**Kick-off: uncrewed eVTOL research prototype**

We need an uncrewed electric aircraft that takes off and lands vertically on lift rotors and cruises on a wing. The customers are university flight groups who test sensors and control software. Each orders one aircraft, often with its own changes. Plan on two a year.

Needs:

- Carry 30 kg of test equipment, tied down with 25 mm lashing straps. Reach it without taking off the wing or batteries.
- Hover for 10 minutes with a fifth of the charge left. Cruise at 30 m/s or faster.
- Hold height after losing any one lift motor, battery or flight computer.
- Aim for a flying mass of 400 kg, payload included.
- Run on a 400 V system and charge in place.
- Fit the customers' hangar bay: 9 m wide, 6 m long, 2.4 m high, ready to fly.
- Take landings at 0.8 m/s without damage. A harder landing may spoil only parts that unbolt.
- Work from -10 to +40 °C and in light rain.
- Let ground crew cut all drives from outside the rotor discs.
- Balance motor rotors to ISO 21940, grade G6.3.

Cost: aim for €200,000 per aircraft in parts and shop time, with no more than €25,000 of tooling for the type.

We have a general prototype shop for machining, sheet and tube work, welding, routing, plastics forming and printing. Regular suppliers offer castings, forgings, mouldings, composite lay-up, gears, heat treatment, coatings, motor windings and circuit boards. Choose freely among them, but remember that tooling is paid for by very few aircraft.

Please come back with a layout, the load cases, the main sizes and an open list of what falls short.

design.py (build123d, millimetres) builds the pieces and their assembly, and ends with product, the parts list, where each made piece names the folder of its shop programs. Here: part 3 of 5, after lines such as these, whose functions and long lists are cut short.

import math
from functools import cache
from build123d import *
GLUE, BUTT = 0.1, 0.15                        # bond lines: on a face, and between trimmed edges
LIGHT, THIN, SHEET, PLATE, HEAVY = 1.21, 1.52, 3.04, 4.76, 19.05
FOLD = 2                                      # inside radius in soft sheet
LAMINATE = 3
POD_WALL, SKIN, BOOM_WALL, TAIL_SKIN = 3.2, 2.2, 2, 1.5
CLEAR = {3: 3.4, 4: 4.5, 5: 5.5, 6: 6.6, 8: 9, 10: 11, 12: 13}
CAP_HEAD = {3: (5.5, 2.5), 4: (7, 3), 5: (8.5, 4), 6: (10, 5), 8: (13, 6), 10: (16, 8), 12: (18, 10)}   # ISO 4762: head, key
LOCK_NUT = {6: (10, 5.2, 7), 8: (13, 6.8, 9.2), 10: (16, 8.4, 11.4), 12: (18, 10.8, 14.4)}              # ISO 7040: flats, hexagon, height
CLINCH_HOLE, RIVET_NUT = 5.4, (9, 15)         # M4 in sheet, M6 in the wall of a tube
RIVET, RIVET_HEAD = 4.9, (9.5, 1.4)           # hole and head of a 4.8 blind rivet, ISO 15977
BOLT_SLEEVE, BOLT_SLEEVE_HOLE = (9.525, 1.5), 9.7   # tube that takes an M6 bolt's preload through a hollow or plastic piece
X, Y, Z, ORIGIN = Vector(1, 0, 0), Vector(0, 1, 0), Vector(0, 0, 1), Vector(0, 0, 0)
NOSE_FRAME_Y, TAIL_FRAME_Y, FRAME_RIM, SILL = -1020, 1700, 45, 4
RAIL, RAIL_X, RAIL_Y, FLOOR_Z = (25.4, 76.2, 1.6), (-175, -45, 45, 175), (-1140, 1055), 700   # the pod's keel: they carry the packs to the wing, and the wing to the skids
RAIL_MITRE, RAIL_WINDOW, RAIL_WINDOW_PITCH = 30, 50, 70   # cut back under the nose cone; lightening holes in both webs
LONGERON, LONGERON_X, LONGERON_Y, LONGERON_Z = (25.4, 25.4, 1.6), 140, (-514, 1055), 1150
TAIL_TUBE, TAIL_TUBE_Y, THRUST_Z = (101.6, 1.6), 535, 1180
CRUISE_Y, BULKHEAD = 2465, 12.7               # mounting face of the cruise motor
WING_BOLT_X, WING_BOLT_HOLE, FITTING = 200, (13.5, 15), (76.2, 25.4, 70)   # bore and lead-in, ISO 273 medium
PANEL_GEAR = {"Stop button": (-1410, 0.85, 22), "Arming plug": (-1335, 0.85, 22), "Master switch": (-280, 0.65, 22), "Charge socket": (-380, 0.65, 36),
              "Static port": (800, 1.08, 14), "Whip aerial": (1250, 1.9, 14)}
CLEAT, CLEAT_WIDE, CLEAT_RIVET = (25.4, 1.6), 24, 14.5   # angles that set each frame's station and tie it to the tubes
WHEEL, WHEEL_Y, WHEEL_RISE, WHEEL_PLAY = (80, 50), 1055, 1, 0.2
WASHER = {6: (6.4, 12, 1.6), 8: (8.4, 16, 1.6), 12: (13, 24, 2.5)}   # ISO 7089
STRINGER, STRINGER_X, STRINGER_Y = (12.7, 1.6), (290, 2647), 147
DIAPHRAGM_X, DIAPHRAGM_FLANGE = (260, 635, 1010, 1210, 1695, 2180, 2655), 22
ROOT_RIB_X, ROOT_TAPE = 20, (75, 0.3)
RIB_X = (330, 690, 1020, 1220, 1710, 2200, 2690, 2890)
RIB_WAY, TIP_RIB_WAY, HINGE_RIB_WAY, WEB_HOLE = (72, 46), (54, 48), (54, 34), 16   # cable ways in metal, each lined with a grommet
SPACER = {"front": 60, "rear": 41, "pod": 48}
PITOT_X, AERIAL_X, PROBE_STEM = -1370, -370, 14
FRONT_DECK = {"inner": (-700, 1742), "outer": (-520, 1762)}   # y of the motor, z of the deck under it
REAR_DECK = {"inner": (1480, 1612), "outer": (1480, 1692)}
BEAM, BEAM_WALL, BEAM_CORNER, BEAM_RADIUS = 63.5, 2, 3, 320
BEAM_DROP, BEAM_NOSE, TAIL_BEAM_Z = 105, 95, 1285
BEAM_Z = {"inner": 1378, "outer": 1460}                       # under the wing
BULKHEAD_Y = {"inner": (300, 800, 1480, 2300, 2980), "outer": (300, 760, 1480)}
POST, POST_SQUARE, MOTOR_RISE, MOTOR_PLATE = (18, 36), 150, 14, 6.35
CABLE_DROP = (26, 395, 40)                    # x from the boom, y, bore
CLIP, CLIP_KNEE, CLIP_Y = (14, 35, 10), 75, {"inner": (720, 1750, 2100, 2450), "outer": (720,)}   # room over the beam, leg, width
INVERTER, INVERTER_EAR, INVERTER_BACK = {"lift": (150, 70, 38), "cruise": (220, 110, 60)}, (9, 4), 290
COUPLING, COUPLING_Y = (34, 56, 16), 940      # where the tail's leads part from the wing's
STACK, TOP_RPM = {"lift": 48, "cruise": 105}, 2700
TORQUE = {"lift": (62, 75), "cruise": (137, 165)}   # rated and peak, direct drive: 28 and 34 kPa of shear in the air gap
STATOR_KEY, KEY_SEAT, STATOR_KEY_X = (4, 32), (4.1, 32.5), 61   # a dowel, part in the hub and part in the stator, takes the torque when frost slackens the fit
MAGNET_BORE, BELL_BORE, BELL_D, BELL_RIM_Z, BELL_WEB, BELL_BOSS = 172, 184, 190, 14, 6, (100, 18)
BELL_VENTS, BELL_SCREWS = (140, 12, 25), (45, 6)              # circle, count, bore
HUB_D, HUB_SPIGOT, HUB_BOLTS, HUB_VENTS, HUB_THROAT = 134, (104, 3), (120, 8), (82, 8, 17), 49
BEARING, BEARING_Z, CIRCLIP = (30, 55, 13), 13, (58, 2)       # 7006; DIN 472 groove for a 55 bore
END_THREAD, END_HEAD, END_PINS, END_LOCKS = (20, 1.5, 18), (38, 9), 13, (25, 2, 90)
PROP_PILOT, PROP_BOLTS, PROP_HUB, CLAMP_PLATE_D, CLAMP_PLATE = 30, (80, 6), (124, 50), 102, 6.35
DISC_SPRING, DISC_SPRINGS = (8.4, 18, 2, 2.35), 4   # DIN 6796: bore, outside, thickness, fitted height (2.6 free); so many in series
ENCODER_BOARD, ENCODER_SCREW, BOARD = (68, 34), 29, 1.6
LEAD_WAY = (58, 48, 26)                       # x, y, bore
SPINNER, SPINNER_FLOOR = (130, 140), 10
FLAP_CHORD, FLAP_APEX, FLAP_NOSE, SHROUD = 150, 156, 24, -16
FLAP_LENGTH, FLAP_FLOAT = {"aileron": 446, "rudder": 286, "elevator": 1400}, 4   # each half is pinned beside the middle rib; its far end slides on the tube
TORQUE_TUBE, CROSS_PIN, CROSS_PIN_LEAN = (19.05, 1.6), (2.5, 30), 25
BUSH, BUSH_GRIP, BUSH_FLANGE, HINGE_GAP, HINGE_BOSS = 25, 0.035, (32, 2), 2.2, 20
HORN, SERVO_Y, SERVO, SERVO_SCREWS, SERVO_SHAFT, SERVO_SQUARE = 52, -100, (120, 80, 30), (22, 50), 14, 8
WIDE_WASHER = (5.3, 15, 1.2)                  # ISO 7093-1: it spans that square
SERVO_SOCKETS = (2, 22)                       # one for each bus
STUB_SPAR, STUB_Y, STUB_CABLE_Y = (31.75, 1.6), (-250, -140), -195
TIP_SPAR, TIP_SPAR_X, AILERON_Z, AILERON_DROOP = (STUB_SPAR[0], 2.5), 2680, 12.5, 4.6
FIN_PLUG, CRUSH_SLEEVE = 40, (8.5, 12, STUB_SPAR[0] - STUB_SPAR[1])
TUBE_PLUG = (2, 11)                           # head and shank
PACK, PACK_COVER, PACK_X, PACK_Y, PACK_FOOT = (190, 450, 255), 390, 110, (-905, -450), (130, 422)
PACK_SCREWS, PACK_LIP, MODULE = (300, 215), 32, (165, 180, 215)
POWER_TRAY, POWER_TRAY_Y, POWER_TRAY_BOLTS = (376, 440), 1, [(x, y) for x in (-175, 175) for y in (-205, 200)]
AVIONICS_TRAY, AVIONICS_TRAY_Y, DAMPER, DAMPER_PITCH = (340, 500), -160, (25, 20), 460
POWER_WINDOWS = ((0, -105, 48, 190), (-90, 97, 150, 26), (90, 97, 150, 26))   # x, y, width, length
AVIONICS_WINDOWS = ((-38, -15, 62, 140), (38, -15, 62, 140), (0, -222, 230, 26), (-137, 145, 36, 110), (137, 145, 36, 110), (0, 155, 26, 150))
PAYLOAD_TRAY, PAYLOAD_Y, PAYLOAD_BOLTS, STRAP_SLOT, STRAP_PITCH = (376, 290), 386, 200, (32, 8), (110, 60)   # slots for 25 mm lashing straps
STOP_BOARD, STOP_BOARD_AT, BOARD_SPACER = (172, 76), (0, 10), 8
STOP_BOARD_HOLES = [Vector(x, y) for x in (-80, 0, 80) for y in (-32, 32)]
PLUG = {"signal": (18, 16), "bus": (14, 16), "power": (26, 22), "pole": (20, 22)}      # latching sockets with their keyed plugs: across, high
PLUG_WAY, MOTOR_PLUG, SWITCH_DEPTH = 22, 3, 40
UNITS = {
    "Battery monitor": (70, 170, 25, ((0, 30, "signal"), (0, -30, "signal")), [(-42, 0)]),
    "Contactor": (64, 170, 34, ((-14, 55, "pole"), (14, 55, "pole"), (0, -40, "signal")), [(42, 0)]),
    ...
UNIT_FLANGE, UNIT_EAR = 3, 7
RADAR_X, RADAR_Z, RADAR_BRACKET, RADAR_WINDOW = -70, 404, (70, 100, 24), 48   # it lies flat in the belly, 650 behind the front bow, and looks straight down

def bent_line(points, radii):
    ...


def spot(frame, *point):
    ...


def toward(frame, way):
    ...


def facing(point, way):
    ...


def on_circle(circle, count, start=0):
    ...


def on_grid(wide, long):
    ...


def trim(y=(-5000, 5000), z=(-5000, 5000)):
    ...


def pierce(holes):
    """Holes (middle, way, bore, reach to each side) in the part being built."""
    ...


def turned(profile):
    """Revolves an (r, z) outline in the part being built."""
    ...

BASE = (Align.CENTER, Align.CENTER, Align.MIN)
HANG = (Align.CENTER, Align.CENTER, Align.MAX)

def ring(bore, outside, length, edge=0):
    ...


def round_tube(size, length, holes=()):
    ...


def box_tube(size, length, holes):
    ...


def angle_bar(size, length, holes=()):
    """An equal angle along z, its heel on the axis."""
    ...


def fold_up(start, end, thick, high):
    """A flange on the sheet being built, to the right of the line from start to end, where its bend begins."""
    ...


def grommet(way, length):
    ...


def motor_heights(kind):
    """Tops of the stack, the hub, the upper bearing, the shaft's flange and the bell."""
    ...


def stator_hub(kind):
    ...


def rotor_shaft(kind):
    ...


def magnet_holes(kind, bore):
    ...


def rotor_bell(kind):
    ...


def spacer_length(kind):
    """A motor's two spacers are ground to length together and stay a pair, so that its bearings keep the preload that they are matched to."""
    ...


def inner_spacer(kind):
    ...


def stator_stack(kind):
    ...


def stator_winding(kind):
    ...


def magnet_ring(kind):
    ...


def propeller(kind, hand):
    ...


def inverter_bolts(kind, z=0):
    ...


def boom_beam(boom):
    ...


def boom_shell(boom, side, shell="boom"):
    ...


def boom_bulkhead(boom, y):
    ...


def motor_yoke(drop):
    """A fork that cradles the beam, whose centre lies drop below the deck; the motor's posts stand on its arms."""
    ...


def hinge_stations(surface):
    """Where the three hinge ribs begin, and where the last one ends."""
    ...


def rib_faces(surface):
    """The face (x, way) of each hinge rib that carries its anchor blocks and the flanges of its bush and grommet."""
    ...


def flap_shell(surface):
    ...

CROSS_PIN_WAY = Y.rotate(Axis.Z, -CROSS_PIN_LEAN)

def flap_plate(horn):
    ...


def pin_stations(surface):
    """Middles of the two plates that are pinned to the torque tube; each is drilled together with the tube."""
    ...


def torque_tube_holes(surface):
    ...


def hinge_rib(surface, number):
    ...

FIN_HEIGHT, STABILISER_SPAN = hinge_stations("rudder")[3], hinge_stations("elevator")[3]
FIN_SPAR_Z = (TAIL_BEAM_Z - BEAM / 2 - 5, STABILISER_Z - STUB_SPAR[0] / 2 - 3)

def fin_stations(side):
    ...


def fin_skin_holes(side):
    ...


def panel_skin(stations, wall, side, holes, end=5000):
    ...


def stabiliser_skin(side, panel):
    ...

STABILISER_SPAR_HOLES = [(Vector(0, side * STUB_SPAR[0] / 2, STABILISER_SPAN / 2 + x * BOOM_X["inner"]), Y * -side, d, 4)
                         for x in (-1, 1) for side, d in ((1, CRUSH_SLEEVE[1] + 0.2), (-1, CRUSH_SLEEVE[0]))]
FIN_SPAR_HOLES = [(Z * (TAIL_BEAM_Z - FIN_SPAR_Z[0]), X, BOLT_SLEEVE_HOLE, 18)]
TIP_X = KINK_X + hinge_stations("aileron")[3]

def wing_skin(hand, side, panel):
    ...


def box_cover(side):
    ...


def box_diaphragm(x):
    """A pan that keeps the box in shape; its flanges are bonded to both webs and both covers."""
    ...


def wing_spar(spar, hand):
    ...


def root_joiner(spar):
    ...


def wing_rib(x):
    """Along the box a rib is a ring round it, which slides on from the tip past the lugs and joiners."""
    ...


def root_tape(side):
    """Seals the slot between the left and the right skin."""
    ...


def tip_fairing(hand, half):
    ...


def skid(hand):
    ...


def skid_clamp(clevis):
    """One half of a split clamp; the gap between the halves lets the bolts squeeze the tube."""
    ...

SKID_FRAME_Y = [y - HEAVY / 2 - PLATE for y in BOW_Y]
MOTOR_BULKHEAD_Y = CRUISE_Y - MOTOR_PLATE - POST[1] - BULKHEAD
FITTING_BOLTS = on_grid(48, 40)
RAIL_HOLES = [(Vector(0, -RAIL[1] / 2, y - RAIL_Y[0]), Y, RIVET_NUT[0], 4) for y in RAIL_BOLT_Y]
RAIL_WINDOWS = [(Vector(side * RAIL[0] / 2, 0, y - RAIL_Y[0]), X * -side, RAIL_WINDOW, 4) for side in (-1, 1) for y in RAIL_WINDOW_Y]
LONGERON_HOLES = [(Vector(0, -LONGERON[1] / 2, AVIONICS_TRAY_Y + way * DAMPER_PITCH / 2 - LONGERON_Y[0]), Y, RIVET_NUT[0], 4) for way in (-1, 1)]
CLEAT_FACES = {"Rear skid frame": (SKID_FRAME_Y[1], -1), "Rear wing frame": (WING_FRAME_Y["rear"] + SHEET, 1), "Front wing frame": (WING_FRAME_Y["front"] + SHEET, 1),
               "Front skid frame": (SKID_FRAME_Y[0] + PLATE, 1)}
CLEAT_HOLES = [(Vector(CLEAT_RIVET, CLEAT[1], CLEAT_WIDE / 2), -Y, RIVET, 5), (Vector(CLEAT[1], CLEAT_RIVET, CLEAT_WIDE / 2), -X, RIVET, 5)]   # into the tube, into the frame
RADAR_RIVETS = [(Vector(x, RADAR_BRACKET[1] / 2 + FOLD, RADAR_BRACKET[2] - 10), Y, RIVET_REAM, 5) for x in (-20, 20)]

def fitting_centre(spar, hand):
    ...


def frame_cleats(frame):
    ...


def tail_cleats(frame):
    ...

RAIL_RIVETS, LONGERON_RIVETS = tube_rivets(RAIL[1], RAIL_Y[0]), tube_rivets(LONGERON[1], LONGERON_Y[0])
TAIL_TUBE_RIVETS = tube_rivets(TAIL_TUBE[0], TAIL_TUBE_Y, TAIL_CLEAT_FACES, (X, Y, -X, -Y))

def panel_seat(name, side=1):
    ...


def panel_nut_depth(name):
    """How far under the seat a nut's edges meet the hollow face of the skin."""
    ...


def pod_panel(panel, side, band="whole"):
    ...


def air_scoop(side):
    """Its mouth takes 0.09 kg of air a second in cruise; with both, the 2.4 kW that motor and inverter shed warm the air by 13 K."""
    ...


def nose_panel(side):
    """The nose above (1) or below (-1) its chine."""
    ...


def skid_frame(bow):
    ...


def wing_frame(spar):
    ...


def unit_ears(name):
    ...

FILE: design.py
PACK_UNITS, POWER_UNITS = ("Battery monitor", "Contactor"), ("Fuse box", "Diode block", "Bus fuse box", "Converter")
AVIONICS_UNITS = ("Flight computer", "Backup battery", "Radio", "Satellite receiver", "Logger")
STOP_BOARD_SCREWS = [p + Vector(STOP_BOARD_AT) for p in STOP_BOARD_HOLES]


def tray(size, names, bolts, windows, more=()):
    with BuildPart() as part:
        with BuildSketch():
            RectangleRounded(*size, 12)
            under = [(*at, wide - 20, long - 16) for wide, long, _, _, places in (UNITS[name] for name in names) for at in places if long > wide]
            for x, y, wide, long in (*windows, *under):   # diodes and converter shed their heat into the plate, which stays whole under them
                with Locations((x, y)):
                    RectangleRounded(wide, long, 8, mode=Mode.SUBTRACT)
        extrude(amount=PLATE)
        with Locations(*(Vector(at) + ear for name in names for at in UNITS[name][4] for ear in unit_ears(name)), *more):
            Hole(4 / 2)
        with Locations(*bolts):
            Hole(CLEAR[6] / 2)
    return part.part


PAYLOAD_SCREWS = [Vector(x, way * PAYLOAD_BOLTS / 2) for x in RAIL_X for way in (-1, 1)]


def make_payload_tray():
    with BuildPart() as part:
        with BuildSketch():
            RectangleRounded(*PAYLOAD_TRAY, 12)
            with Locations(*PAYLOAD_SCREWS):
                Circle(CLEAR[6] / 2, mode=Mode.SUBTRACT)
            with GridLocations(*STRAP_PITCH, 3, 5):
                SlotOverall(*STRAP_SLOT, mode=Mode.SUBTRACT)
        extrude(amount=SHEET)
    return part.part


def make_radar_bracket():
    wide, long, high = RADAR_BRACKET
    with BuildPart() as part:
        with BuildSketch():
            Rectangle(wide, long)
            Circle(RADAR_WINDOW / 2, mode=Mode.SUBTRACT)
            with Locations(*unit_ears("Height radar")):
                Circle(CLINCH_HOLE / 2, mode=Mode.SUBTRACT)
        extrude(amount=THIN)
        fold_up((wide / 2, long / 2), (-wide / 2, long / 2), THIN, high)
        pierce(RADAR_RIVETS)
    return part.part


PACK_SIDE_SCREWS = [Vector(0, p.X, PACK[2] / 2 + p.Y) for p in on_grid(*PACK_SCREWS)]


def make_pack_tub():
    wide, long, high = PACK
    with BuildPart() as part:
        with BuildSketch(Plane.XZ), Locations((0, high)):
            RectangleRounded(wide, 2 * high, FOLD + THIN)
            RectangleRounded(wide - 2 * THIN, 2 * (high - THIN), FOLD, mode=Mode.SUBTRACT)
        extrude(amount=long / 2, both=True)
        trim(z=(0, PACK_LIP))
        pierce([(p, X, CLINCH_HOLE, wide) for p in PACK_SIDE_SCREWS[::2]])
        with GridLocations(*PACK_FOOT, 2, 2):
            Hole(CLEAR[6] / 2)
    return part.part


def make_pack_cover():
    """A hood with two end walls, and a lip for each side panel."""
    wide, high, bend = PACK[0], PACK[2], FOLD + LIGHT
    with BuildPart() as part:
        for plane, across, along, foot in ((Plane.XZ, wide, PACK_COVER, high - PACK_LIP), (Plane.YZ, PACK_COVER, wide, THIN + 0.5)):
            with BuildSketch(plane):
                RectangleRounded(across, 2 * high, bend)
                RectangleRounded(across - 2 * LIGHT, 2 * (high - LIGHT), FOLD, mode=Mode.SUBTRACT)
                with Locations((0, foot)):
                    Rectangle(2 * across, 2 * high, align=(Align.CENTER, Align.MAX), mode=Mode.SUBTRACT)
            extrude(amount=along / 2 - bend - 1, both=True)
        pierce([(p, X, CLINCH_HOLE, wide) for p in PACK_SIDE_SCREWS[1::2]])
        for _, _, _, sockets, places in (UNITS[name] for name in PACK_UNITS):
            for x, y, plug in sockets:
                with Locations(*places), Locations((x, y)):
                    Hole(PLUG[plug][0] / 2 + 1)
    return part.part


def make_pack_side():
    with BuildPart() as part:
        with BuildSketch():
            RectangleRounded(PACK_COVER, PACK[2] - 6, 6)
            with GridLocations(*PACK_SCREWS, 2, 2):
                Circle(CLEAR[4] / 2, mode=Mode.SUBTRACT)
            with GridLocations(190, 40, 2, 4):   # cooling slots
                SlotOverall(120, 6, mode=Mode.SUBTRACT)
        extrude(amount=LIGHT)
    return part.part


def make_stop_board():
    with BuildPart() as part:
        Box(*STOP_BOARD, BOARD, align=BASE)
        with Locations(*STOP_BOARD_HOLES):
            Hole(4.3 / 2)
    return part.part


# ================================================================ bought parts
def boxed_unit(name):
    wide, long, high, sockets, _ = UNITS[name]
    with BuildPart() as part:
        Box(wide, long, high, align=BASE)
        chamfer(part.edges().filter_by(Axis.Z), 3)
        Box(wide - 6, long + 4 * UNIT_EAR, UNIT_FLANGE, align=BASE)
        with Locations(*unit_ears(name)):
            Hole(CLEAR[4] / 2)
        for x, y, plug in sockets:
            with Locations((x, y, high)):
                Cylinder(PLUG[plug][0] / 2, PLUG[plug][1], align=BASE)
    return part.part


def inverter_sockets(kind):
    """On the end away from the motor: power, then buses A and B."""
    power = [(-21, 19, "power")] if kind == "lift" else [(-40, 20, "pole"), (-17, 20, "pole")]
    return [(Vector(-INVERTER[kind][0] / 2, y, z), plug) for y, z, plug in (*power, (14, 22, "bus"), (27, 12, "bus"))]


def inverter(kind):
    (long, wide, high), (reach, ear) = INVERTER[kind], INVERTER_EAR
    fan, fins = 0.75 * wide, high - 30
    with BuildPart() as part:
        Box(long, wide, high, align=BASE)
        with Locations((0, 0, high)), GridLocations(0, 8, 1, wide // 8):
            Box(long, 5, 2 * fins, mode=Mode.SUBTRACT)
        with Locations((0, 0, high + 2)), GridLocations(long / 2, 0, 1 + (kind == "cruise"), 1):   # its own fans, sunk in the fins
            Box(fan, fan, 10, align=HANG)
            Hole(fan / 2 - 2, 6)
            Cylinder(fan / 5, 6, align=HANG)
        Box(long + 2 * reach + 16, 30, ear, align=BASE)
        with Locations(*inverter_bolts(kind, ear)):
            Hole(CLEAR[6] / 2, ear)
        for at, plug in inverter_sockets(kind):
            with Locations(facing(at, -X)):
                Cylinder(PLUG[plug][0] / 2, PLUG[plug][1], align=BASE)
        with Locations((long / 2, 0, 18)):   # the motor's plug block
            Box(2 * MOTOR_PLUG, 64, 22)
    return part.part


def make_inverter():
    return inverter("lift")


def make_cruise_inverter():
    return inverter("cruise")


def make_tail_coupling():
    wide, long, high = COUPLING
    with BuildPart() as part:
        Box(wide, long / 2, high, align=BASE)
        with Locations((0, 0, high / 2)), GridLocations(wide / 2, 0, 2, 1):
            Cylinder(PLUG["bus"][0] / 2, long, rotation=(90, 0, 0))
    return part.part


MODULE_THREADS = [Vector(*UNITS[name][4][0], MODULE[2]) for name in PACK_UNITS]


def make_cell_module():
    with BuildPart() as part:
        Box(*MODULE, align=BASE)
        chamfer(part.edges().filter_by(Axis.Z), 4)
        with Locations(*MODULE_THREADS):
            Hole(4 / 2, 10)
    return part.part


def make_servo_case():
    long, wide, high = SERVO
    with BuildPart() as part:
        with BuildSketch(), Locations((wide / 2 - 18, 0)):
            RectangleRounded(wide, high, 5)
        extrude(amount=-long)
        Hole(SERVO_SHAFT / 2 + 0.02, 20)
        with Locations(*((x, 0) for x in SERVO_SCREWS)):
            Hole(4 / 2, 10)
        with Locations(*((x, 0, -long) for x in SERVO_SOCKETS)):
            Cylinder(PLUG["bus"][0] / 2, PLUG["bus"][1], align=HANG)
    return part.part


def make_servo_output():
    with BuildPart() as part:
        with Locations((0, 0, PLATE + HINGE_GAP)):
            Cylinder(SERVO_SHAFT / 2, PLATE + HINGE_GAP + 19.9, align=HANG)
            Box(SERVO_SQUARE, SERVO_SQUARE, PLATE - 0.2, align=BASE)
        with Locations((0, 0, 2 * PLATE + HINGE_GAP)):
            Hole(5 / 2, 12)
    return part.part


def make_pushrod():
    with BuildPart() as part:
        Cylinder(3, -SERVO_Y - 10, rotation=(0, 90, 0))
        with PolarLocations(-SERVO_Y / 2, 2):
            Cylinder(8, 9.6)
            Hole(3.03)
    return part.part


def make_shoulder_screw():
    with BuildPart() as part:
        turned([(0, -9.5), (2.5, -9.5), (2.5, 0), (3, 0), (3, 10), (5, 10), (5, 14.5), (0, 14.5)])
        with BuildSketch(Plane.XY.offset(14.5)):
            RegularPolygon(1.5, 6, major_radius=False)
        extrude(amount=-2.5, mode=Mode.SUBTRACT)
    return part.part


def make_circlip():
    with BuildPart() as part:
        with BuildSketch():
            Circle(CIRCLIP[0] / 2 - 0.02)
            with Locations((-0.8, 0)):
                Circle(BEARING[1] / 2 - 2.6, mode=Mode.SUBTRACT)
            with Locations((-BEARING[1] / 2, 0)):
                Rectangle(12, 12, mode=Mode.SUBTRACT)
        extrude(amount=CIRCLIP[1])
    return part.part


def make_encoder_magnet():
    with BuildPart() as part:
        Cylinder(3, 3, align=BASE)
        chamfer(part.edges().filter_by(GeomType.CIRCLE), 0.2)
    return part.part


def make_disc_spring_stack():
    bore, outside, thick, high = DISC_SPRING
    with BuildPart() as part:
        add(ring(bore, outside, DISC_SPRINGS * high))
        with BuildSketch(Plane.XZ), Locations((outside / 2, 2 * high)):   # only the gap between the pairs is drawn
            Polygon((-4, 0), (0.5, thick - high), (0.5, high - thick), align=None)
        revolve(axis=Axis.Z, mode=Mode.SUBTRACT)
    return part.part


def blind_rivet(length):
    # drawn swollen to its smallest hole, without the bulge that setting leaves behind the work
    head, high = RIVET_HEAD
    with BuildPart() as part:
        turned([(0, -length), (RIVET / 2, -length), (RIVET / 2, 0), (head / 2, 0), (head / 2, 0.4), (head / 4, high), (0, high)])
    return part.part


def make_damper():
    with BuildPart() as part:
        Cylinder(DAMPER[0] / 2, DAMPER[1], align=BASE)
        Cylinder(6 / 2, 18, align=HANG)
        with Locations((0, 0, DAMPER[1])):
            Hole(6 / 2, 8)
    return part.part


def make_handling_wheel():
    with BuildPart() as part:
        add(ring(12.3, WHEEL[0], WHEEL[1]))
        fillet(part.edges().filter_by(GeomType.CIRCLE).group_by(SortBy.RADIUS)[-1], 10)
    return part.part


def probe(path, d, foot):
    with BuildPart() as part:
        with BuildSketch():
            Circle(d / 2)
        sweep(path=bent_line([Vector(p) for p in path], [25] * len(path)))
        turned([(0, -14), (PROBE_STEM / 2, -14), (PROBE_STEM / 2, 0), (foot / 2, 0), (foot / 2, 4), (d / 2 + 2, 30), (0, 30)])
    return part.part


def panel_switch(name, head, high):
    neck = PANEL_GEAR[name][2] / 2
    with BuildPart() as part:
        turned([(0, -SWITCH_DEPTH), (neck - 1, -SWITCH_DEPTH), (neck - 1, -16), (neck, -16), (neck, 0), (neck + 4, 0), (neck + 4, 8), (head / 2, 12), (head / 2, high - 4),
                (head / 2 - 4, high), (0, high)])
    return part.part


def make_static_port():
    with BuildPart() as part:
        turned([(0, -14), (PROBE_STEM / 2, -14), (PROBE_STEM / 2, 0), (12, 0), (12, 0.4), (9, 1.5), (0.75, 1.5), (0.75, -4), (0, -4)])
    return part.part


def thin_nut(d, flats, high):
    with BuildPart() as part:
        with BuildSketch():
            RegularPolygon(flats / 2, 6, major_radius=False)
            Circle(d / 2, mode=Mode.SUBTRACT)
        extrude(amount=high)
    return part.part


def make_set_screw():
    with BuildPart() as part:
        turned([(0, -10), (1.25, -10), (2, -9.25), (2, 0), (0, 0)])
        with BuildSketch():
            RegularPolygon(1, 6, major_radius=False)
        extrude(amount=-2.5, mode=Mode.SUBTRACT)
    return part.part


def make_cable_clip():
    room, leg, wide = CLIP
    with BuildPart() as part:
        with BuildSketch(Plane.XZ):
            RectangleRounded(BEAM + 2 * GLUE + 3, BEAM + 2 * room + 3, 8)
            RectangleRounded(BEAM + 2 * GLUE, BEAM + 2 * room, 6.5, mode=Mode.SUBTRACT)
        extrude(amount=wide / 2, both=True)
        trim(z=(BEAM / 2 - leg, BEAM))
    return part.part


def cap_screw(d, length):
    head, key = CAP_HEAD[d]
    with BuildPart() as part:
        turned([(0, -length), (d / 2 - 0.5, -length), (d / 2, 0.5 - length), (d / 2, 0), (head / 2, 0), (head / 2, d), (0, d)])
        with BuildSketch(Plane.XY.offset(d)):
            RegularPolygon(key / 2, 6, major_radius=False)
        extrude(amount=-0.55 * d, mode=Mode.SUBTRACT)
    return part.part


def button_screw(d, length):
    with BuildPart() as part:
        turned([(0, -length), (d / 2, -length), (d / 2, 0), (0.95 * d, 0), (0.95 * d, 0.1 * d), (0.75 * d, 0.35 * d), (0.42 * d, 0.55 * d), (0, 0.55 * d)])
        with BuildSketch(Plane.XY.offset(0.55 * d)):
            RegularPolygon(0.3 * d, 6, major_radius=False)
        extrude(amount=-0.35 * d, mode=Mode.SUBTRACT)
    return part.part


def lock_nut(d):
    flats, hexagon, high = LOCK_NUT[d]
    with BuildPart() as part:
        with BuildSketch():
            RegularPolygon(flats / 2, 6, major_radius=False)
        extrude(amount=hexagon)
        Cylinder(0.45 * flats, high, align=BASE)
        Hole(d / 2)
    return part.part


def make_clinch_nut_m4():
    with BuildPart() as part:
        turned([(2, -0.9), (CLINCH_HOLE / 2, -0.9), (CLINCH_HOLE / 2, 0), (3.95, 0), (3.95, 2), (2, 2)])
    return part.part


# ================================================================ the pieces of each family
def make_nose_panel_upper():
    return nose_panel(1)


def make_nose_panel_lower():
    return nose_panel(-1)


def make_pod_cabin_panel_left():
    return pod_panel("cabin", -1)


def make_pod_cabin_panel_right():
    return pod_panel("cabin", 1, "sill")


def make_pod_hatch():
    return pod_panel("cabin", 1, "hatch")


def make_pod_roof_panel_right():
    return pod_panel("cabin", 1, "roof")


def make_pod_aft_panel_left():
    return pod_panel("aft", -1)


def make_pod_aft_panel_right():
    return pod_panel("aft", 1)


def make_pod_cowl_panel_left():
    return pod_panel("cowl", -1)


def make_pod_cowl_panel_right():
    return pod_panel("cowl", 1)


def make_air_scoop_left():
    return air_scoop(-1)


def make_air_scoop_right():
    return air_scoop(1)


def make_front_skid_frame():
    return skid_frame(0)


def make_rear_skid_frame():
    return skid_frame(1)


def make_front_wing_frame():
    return wing_frame("front")


def make_rear_wing_frame():
    return wing_frame("rear")


def make_floor_rail():
    with BuildPart() as part:
        add(box_tube(RAIL, RAIL_Y[1] - RAIL_Y[0], RAIL_HOLES + RAIL_RIVETS + RAIL_WINDOWS))
        split(bisect_by=Plane((0, -RAIL[1] / 2, 0), X, Z.rotate(Axis.X, RAIL_MITRE)))
    return part.part


def make_longeron():
    return box_tube(LONGERON, LONGERON_Y[1] - LONGERON_Y[0], LONGERON_HOLES + LONGERON_RIVETS)


def make_tail_tube():
    return round_tube(TAIL_TUBE, MOTOR_BULKHEAD_Y + BULKHEAD - TAIL_TUBE_Y, TAIL_TUBE_RIVETS)


def make_frame_cleat():
    return angle_bar(CLEAT, CLEAT_WIDE, CLEAT_HOLES)


def make_skid_left():
    return skid(-1)


def make_skid_right():
    return skid(1)


def make_clamp_saddle():
    return skid_clamp(True)


def make_clamp_cap():
    return skid_clamp(False)


def make_root_skin_upper_left():
    return wing_skin(-1, 1, "root")


def make_middle_skin_upper_left():
    return wing_skin(-1, 1, "middle")


def make_tip_skin_upper_left():
    return wing_skin(-1, 1, "tip")


def make_wing_skin_lower_left():
    return wing_skin(-1, -1, "root")


def make_middle_skin_lower_left():
    return wing_skin(-1, -1, "middle")


def make_tip_skin_lower_left():
    return wing_skin(-1, -1, "tip")


def make_tip_fairing_nose_left():
    return tip_fairing(-1, "nose")


def make_tip_fairing_tail_left():
    return tip_fairing(-1, "tail")


def make_front_spar_left():
    return wing_spar("front", -1)


def make_rear_spar_left():
    return wing_spar("rear", -1)


def make_root_skin_upper_right():
    return wing_skin(1, 1, "root")


def make_middle_skin_upper_right():
    return wing_skin(1, 1, "middle")


def make_tip_skin_upper_right():
    return wing_skin(1, 1, "tip")

def make_wing_skin_lower_right():
    return wing_skin(1, -1, "root")


def make_middle_skin_lower_right():
    return wing_skin(1, -1, "middle")


def make_tip_skin_lower_right():
    return wing_skin(1, -1, "tip")


def make_tip_fairing_nose_right():
    return tip_fairing(1, "nose")


def make_tip_fairing_tail_right():
    return tip_fairing(1, "tail")


def make_front_spar_right():
    return wing_spar("front", 1)


def make_rear_spar_right():
    return wing_spar("rear", 1)


def make_front_root_joiner():
    return root_joiner("front")


def make_rear_root_joiner():
    return root_joiner("rear")


def make_box_cover_upper():
    return box_cover(1)


def make_box_cover_lower():
    return box_cover(-1)


def make_box_stringer():
    return angle_bar(STRINGER, STRINGER_X[1] - STRINGER_X[0])


def make_box_diaphragm_1():
    return box_diaphragm(DIAPHRAGM_X[0])


def make_box_diaphragm_2():
    return box_diaphragm(DIAPHRAGM_X[1])


def make_box_diaphragm_3():
    return box_diaphragm(DIAPHRAGM_X[2])


def make_box_diaphragm_4():
    return box_diaphragm(DIAPHRAGM_X[3])


def make_box_diaphragm_5():
    return box_diaphragm(DIAPHRAGM_X[4])


def make_box_diaphragm_6():
    return box_diaphragm(DIAPHRAGM_X[5])


def make_box_diaphragm_7():
    return box_diaphragm(DIAPHRAGM_X[6])


def make_wing_root_rib():
    return wing_rib(ROOT_RIB_X)


def make_root_tape_upper():
    return root_tape(1)


def make_root_tape_lower():
    return root_tape(-1)


def make_wing_rib_1():
    return wing_rib(RIB_X[0])


def make_wing_rib_2():
    return wing_rib(RIB_X[1])


def make_wing_rib_3():
    return wing_rib(RIB_X[2])


def make_wing_rib_4():
    return wing_rib(RIB_X[3])


def make_wing_rib_5():
    return wing_rib(RIB_X[4])


def make_wing_rib_6():
    return wing_rib(RIB_X[5])


def make_wing_rib_7():
    return wing_rib(RIB_X[6])


def make_wing_rib_8():
    return wing_rib(RIB_X[7])


def make_tip_spar():
    return round_tube(TIP_SPAR, TIP_X - TIP_SPAR_X)


def bolt_sleeve(length):
    d, wall = BOLT_SLEEVE
    return ring(d - 2 * wall, d, length)


def make_fin_bolt_sleeve():
    return bolt_sleeve(BEAM)


def make_spinner_sleeve():
    return bolt_sleeve(SPINNER_FLOOR)


def make_tube_plug():
    rim, shank, (head, long) = TORQUE_TUBE[0] / 2, TORQUE_TUBE[0] / 2 - TORQUE_TUBE[1], TUBE_PLUG
    with BuildPart() as part:   # its ribs are drawn as pressed into the bore
        turned([(0, -long), (shank - 1, -long), (shank, 1 - long), (shank, 0), (rim - 0.5, 0), (rim - 0.5, head), (0, head)])
    return part.part


def make_spar_plug():
    (wide, wall), (head, long) = STUB_SPAR, TUBE_PLUG
    with BuildPart() as part:   # its ribs are drawn as pressed into the bore
        for inset, amount in ((0, head), (wall, -long)):
            with BuildSketch():
                RectangleRounded(wide - 2 * inset, wide - 2 * inset, BEAM_CORNER - inset)
            extrude(amount=amount)
        chamfer(part.edges().group_by(Axis.Z)[0], 1)
        fillet(part.edges().group_by(Axis.Z)[-1], 1)
    return part.part


def make_crush_sleeve():
    return ring(*CRUSH_SLEEVE, 0.3)


def make_wing_spacer():
    return ring(WING_BOLT_HOLE[0], 22, SPACER["pod"], 0.5)


def make_front_boom_spacer():
    return ring(10.5, 18.5, SPACER["front"], 0.5)


def make_rear_boom_spacer():
    return ring(10.5, 18.5, SPACER["rear"], 0.5)


def make_inner_boom_shell_left():
    return boom_shell("inner", -1)


def make_inner_boom_shell_right():
    return boom_shell("inner", 1)


def make_inner_tail_shell_left():
    return boom_shell("inner", -1, "tail")


def make_inner_tail_shell_right():
    return boom_shell("inner", 1, "tail")


def make_inner_boom_beam():
    return boom_beam("inner")


def make_inner_bulkhead_1():
    return boom_bulkhead("inner", BULKHEAD_Y["inner"][0])


def make_inner_bulkhead_2():
    return boom_bulkhead("inner", BULKHEAD_Y["inner"][1])


def make_inner_bulkhead_3():
    return boom_bulkhead("inner", BULKHEAD_Y["inner"][2])


def make_inner_bulkhead_4():
    return boom_bulkhead("inner", BULKHEAD_Y["inner"][3])


def make_inner_bulkhead_5():
    return boom_bulkhead("inner", BULKHEAD_Y["inner"][4])


def make_outer_boom_shell_left():
    return boom_shell("outer", -1)


def make_outer_boom_shell_right():
    return boom_shell("outer", 1)


def make_outer_boom_beam():
    return boom_beam("outer")


def make_outer_bulkhead_1():
    return boom_bulkhead("outer", BULKHEAD_Y["outer"][0])


def make_outer_bulkhead_2():
    return boom_bulkhead("outer", BULKHEAD_Y["outer"][1])


def make_outer_bulkhead_3():
    return boom_bulkhead("outer", BULKHEAD_Y["outer"][2])


def make_boom_nose_bulkhead():
    return boom_bulkhead("inner", FRONT_DECK["inner"][0])


def make_motor_yoke():
    return motor_yoke(BEAM_DROP)


def make_tall_motor_yoke():
    return motor_yoke(REAR_DECK["inner"][1] - BEAM_Z["inner"])


def make_motor_post():
    return ring(8.5, *POST, 0.5)


def make_lift_stator_hub():
    return stator_hub("lift")


def make_lift_rotor_shaft():
    return rotor_shaft("lift")


def make_lift_rotor_bell():
    return rotor_bell("lift")


def make_lift_inner_spacer():
    return inner_spacer("lift")


def make_lift_outer_spacer():
    return ring(HUB_THROAT, BEARING[1] - 0.1, spacer_length("lift"), 0.3)


def make_lift_stator_stack():
    return stator_stack("lift")


def make_lift_stator_winding():
    return stator_winding("lift")


def make_lift_magnet_ring():
    return magnet_ring("lift")


def make_cruise_stator_hub():
    return stator_hub("cruise")


def make_cruise_rotor_shaft():
    return rotor_shaft("cruise")


def make_cruise_rotor_bell():
    return rotor_bell("cruise")


def make_cruise_inner_spacer():
    return inner_spacer("cruise")


def make_cruise_outer_spacer():
    return ring(HUB_THROAT, BEARING[1] - 0.1, spacer_length("cruise"), 0.3)


def make_cruise_stator_stack():
    return stator_stack("cruise")


def make_cruise_stator_winding():
    return stator_winding("cruise")


def make_cruise_magnet_ring():
    return magnet_ring("cruise")


def make_lift_propeller_ccw():
    return propeller("lift", 1)


def make_lift_propeller_cw():
    return propeller("lift", -1)


def make_cruise_propeller():
    return propeller("cruise", 1)


def make_bearing_inner_ring():
    return ring(BEARING[0], 38, BEARING[2])


def make_bearing_outer_ring():
    return ring(38.04, BEARING[1], BEARING[2], 0.5)


def make_stator_key():
    return Solid.make_cylinder(STATOR_KEY[0] / 2, STATOR_KEY[1])


def make_jam_nut():
    return thin_nut(5, 8, 2.5)


def make_wide_washer_m5():
    return ring(*WIDE_WASHER)


def make_washer_m6():
    return ring(*WASHER[6])


def make_washer_m8():
    return ring(*WASHER[8])


def make_thrust_washer():
    return ring(TORQUE_TUBE[0] + 0.4, *BUSH_FLANGE)


def make_rivet_nut():
    return ring(6, *RIVET_NUT)


def make_lead_grommet():
    return grommet((LEAD_WAY[2], LEAD_WAY[2]), 6)


def make_spar_grommet():
    return grommet((WEB_HOLE, WEB_HOLE), 5)


def make_drop_grommet():
    return grommet((CABLE_DROP[2], CABLE_DROP[2]), 3)


def make_rib_grommet():
    return grommet(RIB_WAY, 5)


def make_tip_rib_grommet():
    return grommet(TIP_RIB_WAY, 5)


def make_hinge_rib_grommet():
    return grommet(HINGE_RIB_WAY, 5)


def make_fin_skin_left():
    return panel_skin(fin_stations(1), TAIL_SKIN, 1, fin_skin_holes(1), SHROUD)


def make_fin_skin_right():
    return panel_skin(fin_stations(-1), TAIL_SKIN, -1, fin_skin_holes(-1), SHROUD)


def make_stabiliser_skin_upper():
    return stabiliser_skin(1, "left")


def make_stabiliser_skin_upper_right():
    return stabiliser_skin(1, "right")


def make_stabiliser_cover():
    return stabiliser_skin(1, "cover")


def make_stabiliser_skin_lower():
    return stabiliser_skin(-1, "whole")


def make_fin_spar():
    return round_tube(STUB_SPAR, FIN_SPAR_Z[1] - FIN_SPAR_Z[0], FIN_SPAR_HOLES)


def make_stabiliser_spar():
    return box_tube((STUB_SPAR[0], *STUB_SPAR), STABILISER_SPAN, STABILISER_SPAR_HOLES)


def make_aileron_root_rib():
    return hinge_rib("aileron", 0)


def make_aileron_middle_rib():
    return hinge_rib("aileron", 1)


def make_aileron_tip_rib():
    return hinge_rib("aileron", 2)


def make_aileron_shell():
    return flap_shell("aileron")


def make_aileron_torque_tube():
    return round_tube(TORQUE_TUBE, hinge_stations("aileron")[3] - 2, torque_tube_holes("aileron"))


def make_rudder_root_rib():
    return hinge_rib("rudder", 0)


def make_rudder_middle_rib():
    return hinge_rib("rudder", 1)


def make_rudder_tip_rib():
    return hinge_rib("rudder", 2)


def make_rudder_shell():
    return flap_shell("rudder")


def make_rudder_torque_tube():
    return round_tube(TORQUE_TUBE, hinge_stations("rudder")[3] - 2, torque_tube_holes("rudder"))


def make_elevator_end_rib():
    return hinge_rib("elevator", 0)


def make_elevator_middle_rib():
    return hinge_rib("elevator", 1)


def make_elevator_shell():
    return flap_shell("elevator")


def make_elevator_torque_tube():
    return round_tube(TORQUE_TUBE, hinge_stations("elevator")[3] - 2, torque_tube_holes("elevator"))


def make_flap_end_plate():
    return flap_plate(False)


def make_horn_plate():
    return flap_plate(True)


def make_cross_pin():
    return ring(1.5, *CROSS_PIN, 0.2)


def make_power_tray():
    return tray(POWER_TRAY, POWER_UNITS, POWER_TRAY_BOLTS, POWER_WINDOWS)


def make_avionics_tray():
    return tray(AVIONICS_TRAY, AVIONICS_UNITS, on_grid(2 * LONGERON_X, DAMPER_PITCH), AVIONICS_WINDOWS, STOP_BOARD_SCREWS)


def make_battery_monitor():
    return boxed_unit("Battery monitor")


def make_contactor():
    return boxed_unit("Contactor")


def make_fuse_box():
    return boxed_unit("Fuse box")


def make_bus_fuse_box():
    return boxed_unit("Bus fuse box")


def make_diode_block():
    return boxed_unit("Diode block")


def make_converter():
    return boxed_unit("Converter")


def make_flight_computer():
    return boxed_unit("Flight computer")


def make_backup_battery():
    return boxed_unit("Backup battery")


def make_radio():
    return boxed_unit("Radio")


def make_satellite_receiver():
    return boxed_unit("Satellite receiver")


def make_logger():
    return boxed_unit("Logger")


def make_height_radar():
    return boxed_unit("Height radar")


def make_board_spacer():
    return ring(4.2, 8, BOARD_SPACER)


def make_washer_m12():
    return ring(13, 24, 2.5)


def make_pitot_probe():
    return probe([(0, 0, 0), (0, 0, 62), (0, -130, 62)], 16, 60)


def make_whip_aerial():
    return probe([(0, 0, 0), (0, 0, 45), (-40, 60, 110), (-40, 90, 250)], 6, 34)


def make_stop_button():
    return panel_switch("Stop button", 40, 30)


def make_arming_plug():
    return panel_switch("Arming plug", 24, 26)


def make_master_switch():
    return panel_switch("Master switch", 24, 18)


def make_charge_socket():
    return panel_switch("Charge socket", 42, 22)


def make_panel_nut_m14():
    return thin_nut(14, 20, 5)


def make_panel_nut_m22():
    return thin_nut(22, 28, 5)


def make_panel_nut_m36():
    return thin_nut(36, 42, 5)


# ================================================================ places, joins and order of assembly
PLACES, JOINS, BODIES, JOINTS, LOOPS, DRIVES, CABLES = {}, [], {"airframe": []}, [], [], [], []


def copies(name, piece):
    return [piece.moved(at) for at in PLACES[name]]


class Bench:
    """A sub-assembly, built in a frame of its own. Each step records the places of its copies and what they are joined to."""

    def __init__(self, frame=Location(), steps=None):
        self.frame, self.steps = frame, [] if steps is None else steps

    def at(self, frame):
        return Bench(self.frame * frame, self.steps)

    def put(self, names, places=(Location(),), way=Z, travel=60, glue=(), press=(), crimp=(), then=()):
        """then: further straight moves of the way out."""
        new = []
        for name in [names] if isinstance(names, str) else names:
            for place in places:
                PLACES.setdefault(name, []).append(self.frame * place)
                new.append(f"{name}-{len(PLACES[name])}")
        route = {"path": [tuple(toward(self.frame, move)) for move in (way * travel, *then)]} if then else {"from": tuple(toward(self.frame, way)), "travel": travel}
        self.steps.append({"put": new, **(route if self.steps else {})})
        JOINS.extend([copy, other, how] for how, others in (("glue", glue), ("press", press), ("crimp", crimp)) for copy in new for other in others)
        return list(new)

    def screws(self, size, points, way, grip=0, head="Screw", reach=2, then=()):
        """Screws whose heads look along way, brought in over their length and reach; with grip, a lock nut that far below each head."""
        thread, length = size.split("x")
        new = self.put(f"{head} {size}", [facing(p, way) for p in points], way, int(length) + reach, then=then)
        if grip:
            new += self.put(f"Lock nut {thread}", [facing(Vector(p) - way * grip, -way) for p in points], -way, int(length) - grip + 2)
        return new

    def rivet_nuts(self, holes, tube):
        # drawn as it goes in: setting it folds a bulge behind the wall
        self.put("Rivet nut", [facing(at, way) for at, way, _, _ in holes], -holes[0][1], 20, crimp=[tube])

    def rivets(self, holes, work, name="Blind rivet"):
        self.put(name, [facing(at, -way) for at, way, _, _ in holes], -holes[0][1], 25, crimp=work)

    def anchors(self, seats, ribs):
        """Bonds the anchor blocks on, as many to each rib."""
        for count, (frame, block, _) in enumerate(seats):
            self.at(frame).put("Anchor block", [Pos(0, 0, block)], travel=20, glue=[ribs[count * len(ribs) // len(seats)]])

    def skin_screws(self, seats):
        for frame, _, head in seats:
            self.at(frame).screws("M4x10", [Z * head], Z, head="Button screw")

    def take(self, name, group, way, travel):
        self.steps += [{"group": name, "steps": group.steps}, {"put": ["@" + name], "from": tuple(toward(self.frame, way)), "travel": travel}]

    def hinge(self, name, moving, at, axis, on="airframe", **more):
        BODIES[name] = moving
        JOINTS.append({"name": name, "type": "hinge", "on": on, "moves": name, "at": tuple(spot(self.frame, at)), "axis": tuple(toward(self.frame, axis)), **more})


def across(y, thick, x=0, z=0):
    """Place of a plate drawn as (x, z) that fills y to y + thick."""
    return Plane((x, y + thick, z), X, -Y).location


def spanwise(x, thick, hand=1, y=0):
    """Place of a plate drawn as (y, z), or of a tube, that fills x to x + thick on that side."""
    return Plane((x if hand > 0 else -x - thick, y, 0), Y, X).location


def lengthwise(x, y, z):
    return Plane((x, y, z), X, Y).location


def build_rotor(aircraft, name, frame, kind, blades, turn, angle):
    _, _, race, _, top = motor_heights(kind)
    motor, prefix, spun = Bench(frame), kind.capitalize(), Rot(0, 0, angle)
    hub = motor.put(f"{prefix} stator hub")
    stator = motor.put((f"{prefix} stator stack", f"{prefix} stator winding"), travel=90)
    JOINS.append([stator[0], hub[0], "press"])
    motor.put("Stator key", [Pos(STATOR_KEY_X, 0, 0)], -Z, 40, glue=hub)   # set in retaining compound, and shut in by the motor plate
    lower = motor.put(("Bearing inner ring", "Bearing outer ring"), [Pos(0, 0, BEARING_Z)], travel=90)
    motor.put(f"{prefix} outer spacer", [Pos(0, 0, BEARING_Z + BEARING[2])], travel=70)
    moving = motor.put(f"{prefix} inner spacer", [Pos(0, 0, BEARING_Z + BEARING[2])], travel=70)
    upper = motor.put(("Bearing inner ring", "Bearing outer ring"), [Pos(0, 0, race - BEARING[2])], travel=30)
    JOINS.extend([bearing[1], hub[0], "press"] for bearing in (lower, upper))
    JOINS.append([*motor.put("Circlip", [Pos(0, 0, race)], travel=20), hub[0], "snap"])
    moving += [lower[0], upper[0], *motor.put(f"{prefix} rotor shaft", [spun], travel=90, press=(lower[0], upper[0]))]
    end_bolt = motor.put("End bolt", way=-Z, travel=40)
    moving += end_bolt + motor.put("Encoder magnet", way=-Z, travel=10, glue=end_bolt)
    moving += motor.put("Set screw", [facing(p + Z * (BEARING_Z - END_HEAD[1]), -Z) for p in on_circle(*END_LOCKS)], -Z, 20)
    rotor = Bench(frame * spun)
    bell = rotor.put(f"{prefix} rotor bell")
    magnets = rotor.put(f"{prefix} magnet ring", way=-Z, travel=80, glue=bell)
    for at, way, _, _ in magnet_holes(kind, 4):   # they take the torque and hold the ring in; the bond only beds it
        moving += rotor.screws("M4x8", [at - way * (BELL_D - BELL_BORE) / 2], -way, head="Button screw")
    motor.take(f"{name} bell", rotor, Z, 150)   # down a 30 mm guide mandrel plugged into the shaft's bore, which keeps the magnets off the teeth
    moving += bell + magnets + motor.at(spun * Pos(0, 0, top - BELL_BOSS[1] / 2)).screws("M5x16", on_circle(*BELL_SCREWS, 30), Z)
    under = motor.at(Pos(0, 0, -HUB_SPIGOT[1] - BOARD))
    under.put("Encoder board", way=-Z, travel=20)
    under.screws("M3x8", on_circle(2 * ENCODER_SCREW, 2), -Z)
    under = motor.at(Pos(0, 0, -MOTOR_PLATE))
    under.put("Lead grommet", [Pos(*LEAD_WAY[:2])], -Z, 20, glue=under.put("Motor plate", way=-Z, travel=20))
    under.screws("M6x16", on_circle(*HUB_BOLTS, 22.5), -Z)

    site, square = aircraft.at(frame), on_grid(POST_SQUARE, POST_SQUARE)
    site.put("Motor post", [Pos(p - Z * (MOTOR_PLATE + POST[1])) for p in square], travel=160)
    site.take(f"{name} motor", motor, Z, 160)
    site.screws("M8x60" if kind == "lift" else "M8x55", square, Z)
    boss = site.at(spun * Pos(0, 0, top + PROP_HUB[1]))
    over = Rot(180 * (kind == "cruise"), 0, 0)   # the pusher's cambered face looks at its motor, so that it thrusts forward
    moving += boss.put(blades, [Pos(0, 0, -PROP_HUB[1] / 2) * over]) + boss.put("Clamp plate", travel=20)
    # Pressed by 1 mm, each stack gives 6.2 kN: the wood bears 5 MPa and slips at 480 N m, or at 290 N m when it has shrunk by 0.4 mm.
    moving += boss.put("Disc spring stack", [Pos(p + Z * CLAMP_PLATE) for p in on_circle(*PROP_BOLTS)], travel=20)
    moving += boss.at(Pos(0, 0, CLAMP_PLATE + DISC_SPRINGS * DISC_SPRING[3])).screws("M8x80", on_circle(*PROP_BOLTS), Z)
    if kind == "cruise":
        plate = boss.at(Pos(0, 0, CLAMP_PLATE))
        spinner = plate.put("Spinner")
        moving += spinner + plate.put("Spinner sleeve", travel=SPINNER[1] + 5, glue=spinner) + plate.put("Washer M6", [Pos(0, 0, SPINNER_FLOOR)], travel=SPINNER[1])
        moving += plate.screws("M6x20", [Z * (SPINNER_FLOOR + WASHER[6][2])], Z)
    site.hinge(name, moving, Z * top, Z * turn)
    rated, peak = TORQUE[kind]
    DRIVES.append({"joint": name, "by": [stator[0], magnets[0]], "rated": rated, "peak": peak, "speed": 6 * TOP_RPM})


def hinge_ribs(bench, surface, hand, numbers, spars):
    ribs = []
    for number in numbers:
        x, way = hinge_stations(surface)[number], X * (hand if number < 2 else -hand)
        which = "middle" if number == 1 else "end" if surface == "elevator" else ("root", "", "tip")[number]
        ribs += bench.put(f"{surface.capitalize()} {which} rib", [spanwise(x, PLATE, hand)], X * hand, hinge_stations(surface)[3] - x + 10, glue=spars)
        bench.put("Hinge bush", [facing(X * hand * (x + PLATE * (number < 2)), way)], way, 15, press=ribs[-1:])
        if surface == "rudder" or (surface, number) == ("aileron", 0):
            bench.put("Hinge rib grommet", [Plane((hand * rib_faces(surface)[number][0], STUB_CABLE_Y, 0), Y, -way).location], way, 15, glue=ribs[-1:])
    return ribs


def build_control(bench, name, surface, hand, rest, swing, close_skins):
    """Servo, control surface and linkage; the fixed skins go on before the pushrod."""
    stations, length, out, label = hinge_stations(surface), FLAP_LENGTH[surface], X * hand, surface.capitalize()
    horn_x, turned_to = stations[1] + PLATE + HINGE_GAP, Rot(rest, 0, 0)
    case, output = bench.put(("Servo case", "Servo output"), [Plane((hand * stations[1], SERVO_Y, 0), Y, out).location], -out, 25)
    PLACES["Servo output"][-1] *= Rot(0, 0, hand * rest)
    bench.screws("M4x12", [(hand * (stations[1] + PLATE), SERVO_Y + y, 0) for y in SERVO_SCREWS], out)
    crank, flap = bench.at(Pos(0, SERVO_Y, 0) * turned_to), bench.at(turned_to)
    arm = [output, *crank.put("Servo arm", [spanwise(horn_x, PLATE, hand)], out, 12, press=[output])]
    arm += crank.put("Wide washer M5", [facing(out * (horn_x + PLATE), out)], out, 12)
    arm += crank.screws("M5x10", [out * (horn_x + PLATE + WIDE_WASHER[2])], out, head="Button screw")
    moving, plates = [], []
    for half in (0, 1):
        group, start = Bench(flap.frame), stations[half] + PLATE + HINGE_GAP + FLAP_FLOAT * (1 - half)
        middle, reach = start + PLATE + length / 2, (length - LAMINATE) / 2 - GLUE
        shells = group.put(f"{label} shell", [Pos(out * middle) * Rot(0, 180, 0)])
        ribs = group.put("Flap rib", [spanwise(middle + x - LAMINATE / 2, LAMINATE, hand) for x in (-reach, 0, reach)], glue=shells)
        shells = shells + group.put(f"{label} shell", [Pos(out * middle)], glue=shells + ribs)
        plates += group.put("Horn plate" if half else "Flap end plate", [spanwise(start, PLATE, hand)], -out, 20, glue=shells + ribs[:1])
        plates += group.put("Flap end plate", [spanwise(start + PLATE + length, PLATE, hand)], out, 20, glue=shells + ribs[-1:])
        if not half:
            moving += group.put("Thrust washer", [spanwise(stations[1] - HINGE_GAP, BUSH_FLANGE[1], hand)], out, 10, glue=plates[-1:])
        flap.take(f"{name} half {half + 1}", group, Y, 60)
        moving += shells + ribs
    tube = flap.put(f"{label} torque tube", [spanwise(1, stations[3] - 2, hand)], out, stations[3])
    moving += plates + tube
    if surface == "elevator":   # its tube ends in the open
        for x, way in ((1, -out), (stations[3] - 1, out)):
            moving += flap.put("Tube plug", [facing(out * x, way)], way, 15, press=tube)
    up = toward(spanwise(0, 0), CROSS_PIN_WAY)
    for x, plate in zip(pin_stations(surface), plates[1:]):
        moving += flap.put("Cross pin", [facing(out * x - up * CROSS_PIN[1] / 2, up)], up, 45, press=[plate])   # drawn as sprung shut in its hole
    close_skins()
    eyes = [spot(turned_to, hand * horn_x, 0, -HORN) + Y * y for y in (SERVO_Y, 0)]
    rod = bench.put("Pushrod", [Plane((eyes[0] + eyes[1]) / 2 - out * 5, Y, out).location], -Z, 30)
    pins = bench.put("Shoulder screw", [facing(eye, -out) for eye in eyes], -out, 20)
    pins += bench.put("Jam nut", [facing(eye + out * PLATE, out) for eye in eyes], out, 8)
    bench.hinge(f"{name} servo", arm + pins[::2], out * stations[1] + Y * SERVO_Y, X, range=[-swing, swing])
    bench.hinge(f"{name} pushrod", rod, eyes[0] - out * 5, X, on=f"{name} servo")
    bench.hinge(name, moving + pins[1::2], out * stations[1], X, range=[-swing, swing])
    LOOPS.append({"between": [f"{name} pushrod", name], "at": tuple(spot(bench.frame, eyes[1] - out * 5)), "axis": tuple(toward(bench.frame, X))})
    DRIVES.append({"joint": f"{name} servo", "by": [case, output], "rated": 16, "peak": 25, "speed": 120})


def fit_units(bench, names):
    for name in names:
        bench.put(name, [Pos(*at, PLATE) for at in UNITS[name][4]])
    bench.screws("M4x8", [Vector(*at, PLATE + UNIT_FLANGE) + ear for name in names for at in UNITS[name][4] for ear in unit_ears(name)], Z)


def fit_inverter(bench, name, kind, grip=0):
    bench.put(name)
    bench.screws("M6x16", inverter_bolts(kind, INVERTER_EAR[1]), Z, grip=grip)


POWER_DECK, PAYLOAD_DECK = Pos(0, POWER_TRAY_Y, FLOOR_Z), Pos(0, PAYLOAD_Y, FLOOR_Z)
AVIONICS_DECK = Pos(0, AVIONICS_TRAY_Y, LONGERON_Z + LONGERON[1] / 2 + DAMPER[1])
PACK_SEATS = [Pos(x, y, FLOOR_Z) for y in PACK_Y[::-1] for x in (-PACK_X, PACK_X)]
PACK_DECK = Pos(0, 0, THIN + MODULE[2] - PLATE)   # the modules' tops serve as a tray


def fit_cleats(pod, seats, tubes):
    """Rivets the cleats to their tubes, which are drilled in a jig; the frame then comes up against them."""
    cleats = []
    for seat, tube in zip(seats, tubes):
        cleats += pod.at(seat).put("Frame cleat", way=Y, travel=10, glue=[tube])
        pod.at(seat).rivets(CLEAT_HOLES[:1], [cleats[-1], tube])
    return cleats


def rivet_frame(pod, frame, seats, cleats, rivet="Blind rivet"):
    for seat, cleat in zip(seats, cleats):
        JOINS.append([cleat, frame, "glue"])
        pod.at(seat).rivets(CLEAT_HOLES[1:], [cleat, frame], rivet)


def fit_panel_gear(bench, names, side=1):
    for name in names:
        seat = bench.at(panel_seat(name, side))
        seat.put(name, [Pos(0, 0, GLUE)])
        seat.put(f"Panel nut M{PANEL_GEAR[name][2]}", [facing(Z * -panel_nut_depth(name), -Z)], -Z, SWITCH_DEPTH)


def fit_strap(bench, seat, screws, fast):
    strap = bench.at(seat).put("Seam strap", [Pos(0, 0, -THIN)], -Z, 10)
    bench.at(seat).put("Clinch nut M4", [facing((p.X, 0, -THIN), -Z) for p in screws], -Z, 10, press=strap)
    bench.at(seat).screws("M4x10", [screws[fast]], Z, head="Button screw")


def build_pod_frame(pod):
    frames = pod.put("Rear skid frame", [across(SKID_FRAME_Y[1], PLATE)])
    rails = [lengthwise(x, RAIL_Y[0], FLOOR_Z - RAIL[1] / 2) for x in RAIL_X]
    longerons = [lengthwise(x, LONGERON_Y[0], LONGERON_Z) for x in (-LONGERON_X, LONGERON_X)]
    tubes = pod.put("Floor rail", rails, -Y) + pod.put("Longeron", longerons, -Y)
    for tube, place, holes in zip(tubes, rails + longerons, [RAIL_HOLES] * len(rails) + [LONGERON_HOLES] * len(longerons)):
        pod.at(place).rivet_nuts(holes, tube)
    tail = pod.put("Tail tube", [lengthwise(0, TAIL_TUBE_Y, THRUST_Z)], Y, 560)
    for name, (face, way) in CLEAT_FACES.items():
        seats, thick = frame_cleats(name) + tail_cleats(name), PLATE if "skid" in name else SHEET
        cleats = fit_cleats(pod, seats, tubes + 4 * tail)
        if way > 0:
            frames = frames + pod.put(name, [across(face - thick, thick)], -Y, round(face - RAIL_Y[0]) + 10)
        rivet_frame(pod, frames[-1], seats, cleats)
    for spar in ("rear", "front"):
        pod.put("Wing fitting", [Pos(fitting_centre(spar, hand)) for hand in (-1, 1)], -Y)
        pod.screws("M8x20", [fitting_centre(spar, hand) + Vector(p.X, FITTING[1] / 2 + SHEET, p.Y) for hand in (-1, 1) for p in FITTING_BOLTS], Y)
    pod.put("Nose frame", [across(NOSE_FRAME_Y, LAMINATE)], -Y, glue=tubes[:len(RAIL_X)])
    frames = frames + pod.put("Tail frame", [across(TAIL_FRAME_Y, LAMINATE)], Y, 780, glue=tail)
    cleats = fit_cleats(pod, tail_cleats("Motor bulkhead"), 4 * tail)
    frames = frames + pod.put("Motor bulkhead", [across(MOTOR_BULKHEAD_Y, BULKHEAD)], Y)
    rivet_frame(pod, frames[-1], tail_cleats("Motor bulkhead"), cleats, "Long blind rivet")
    return frames
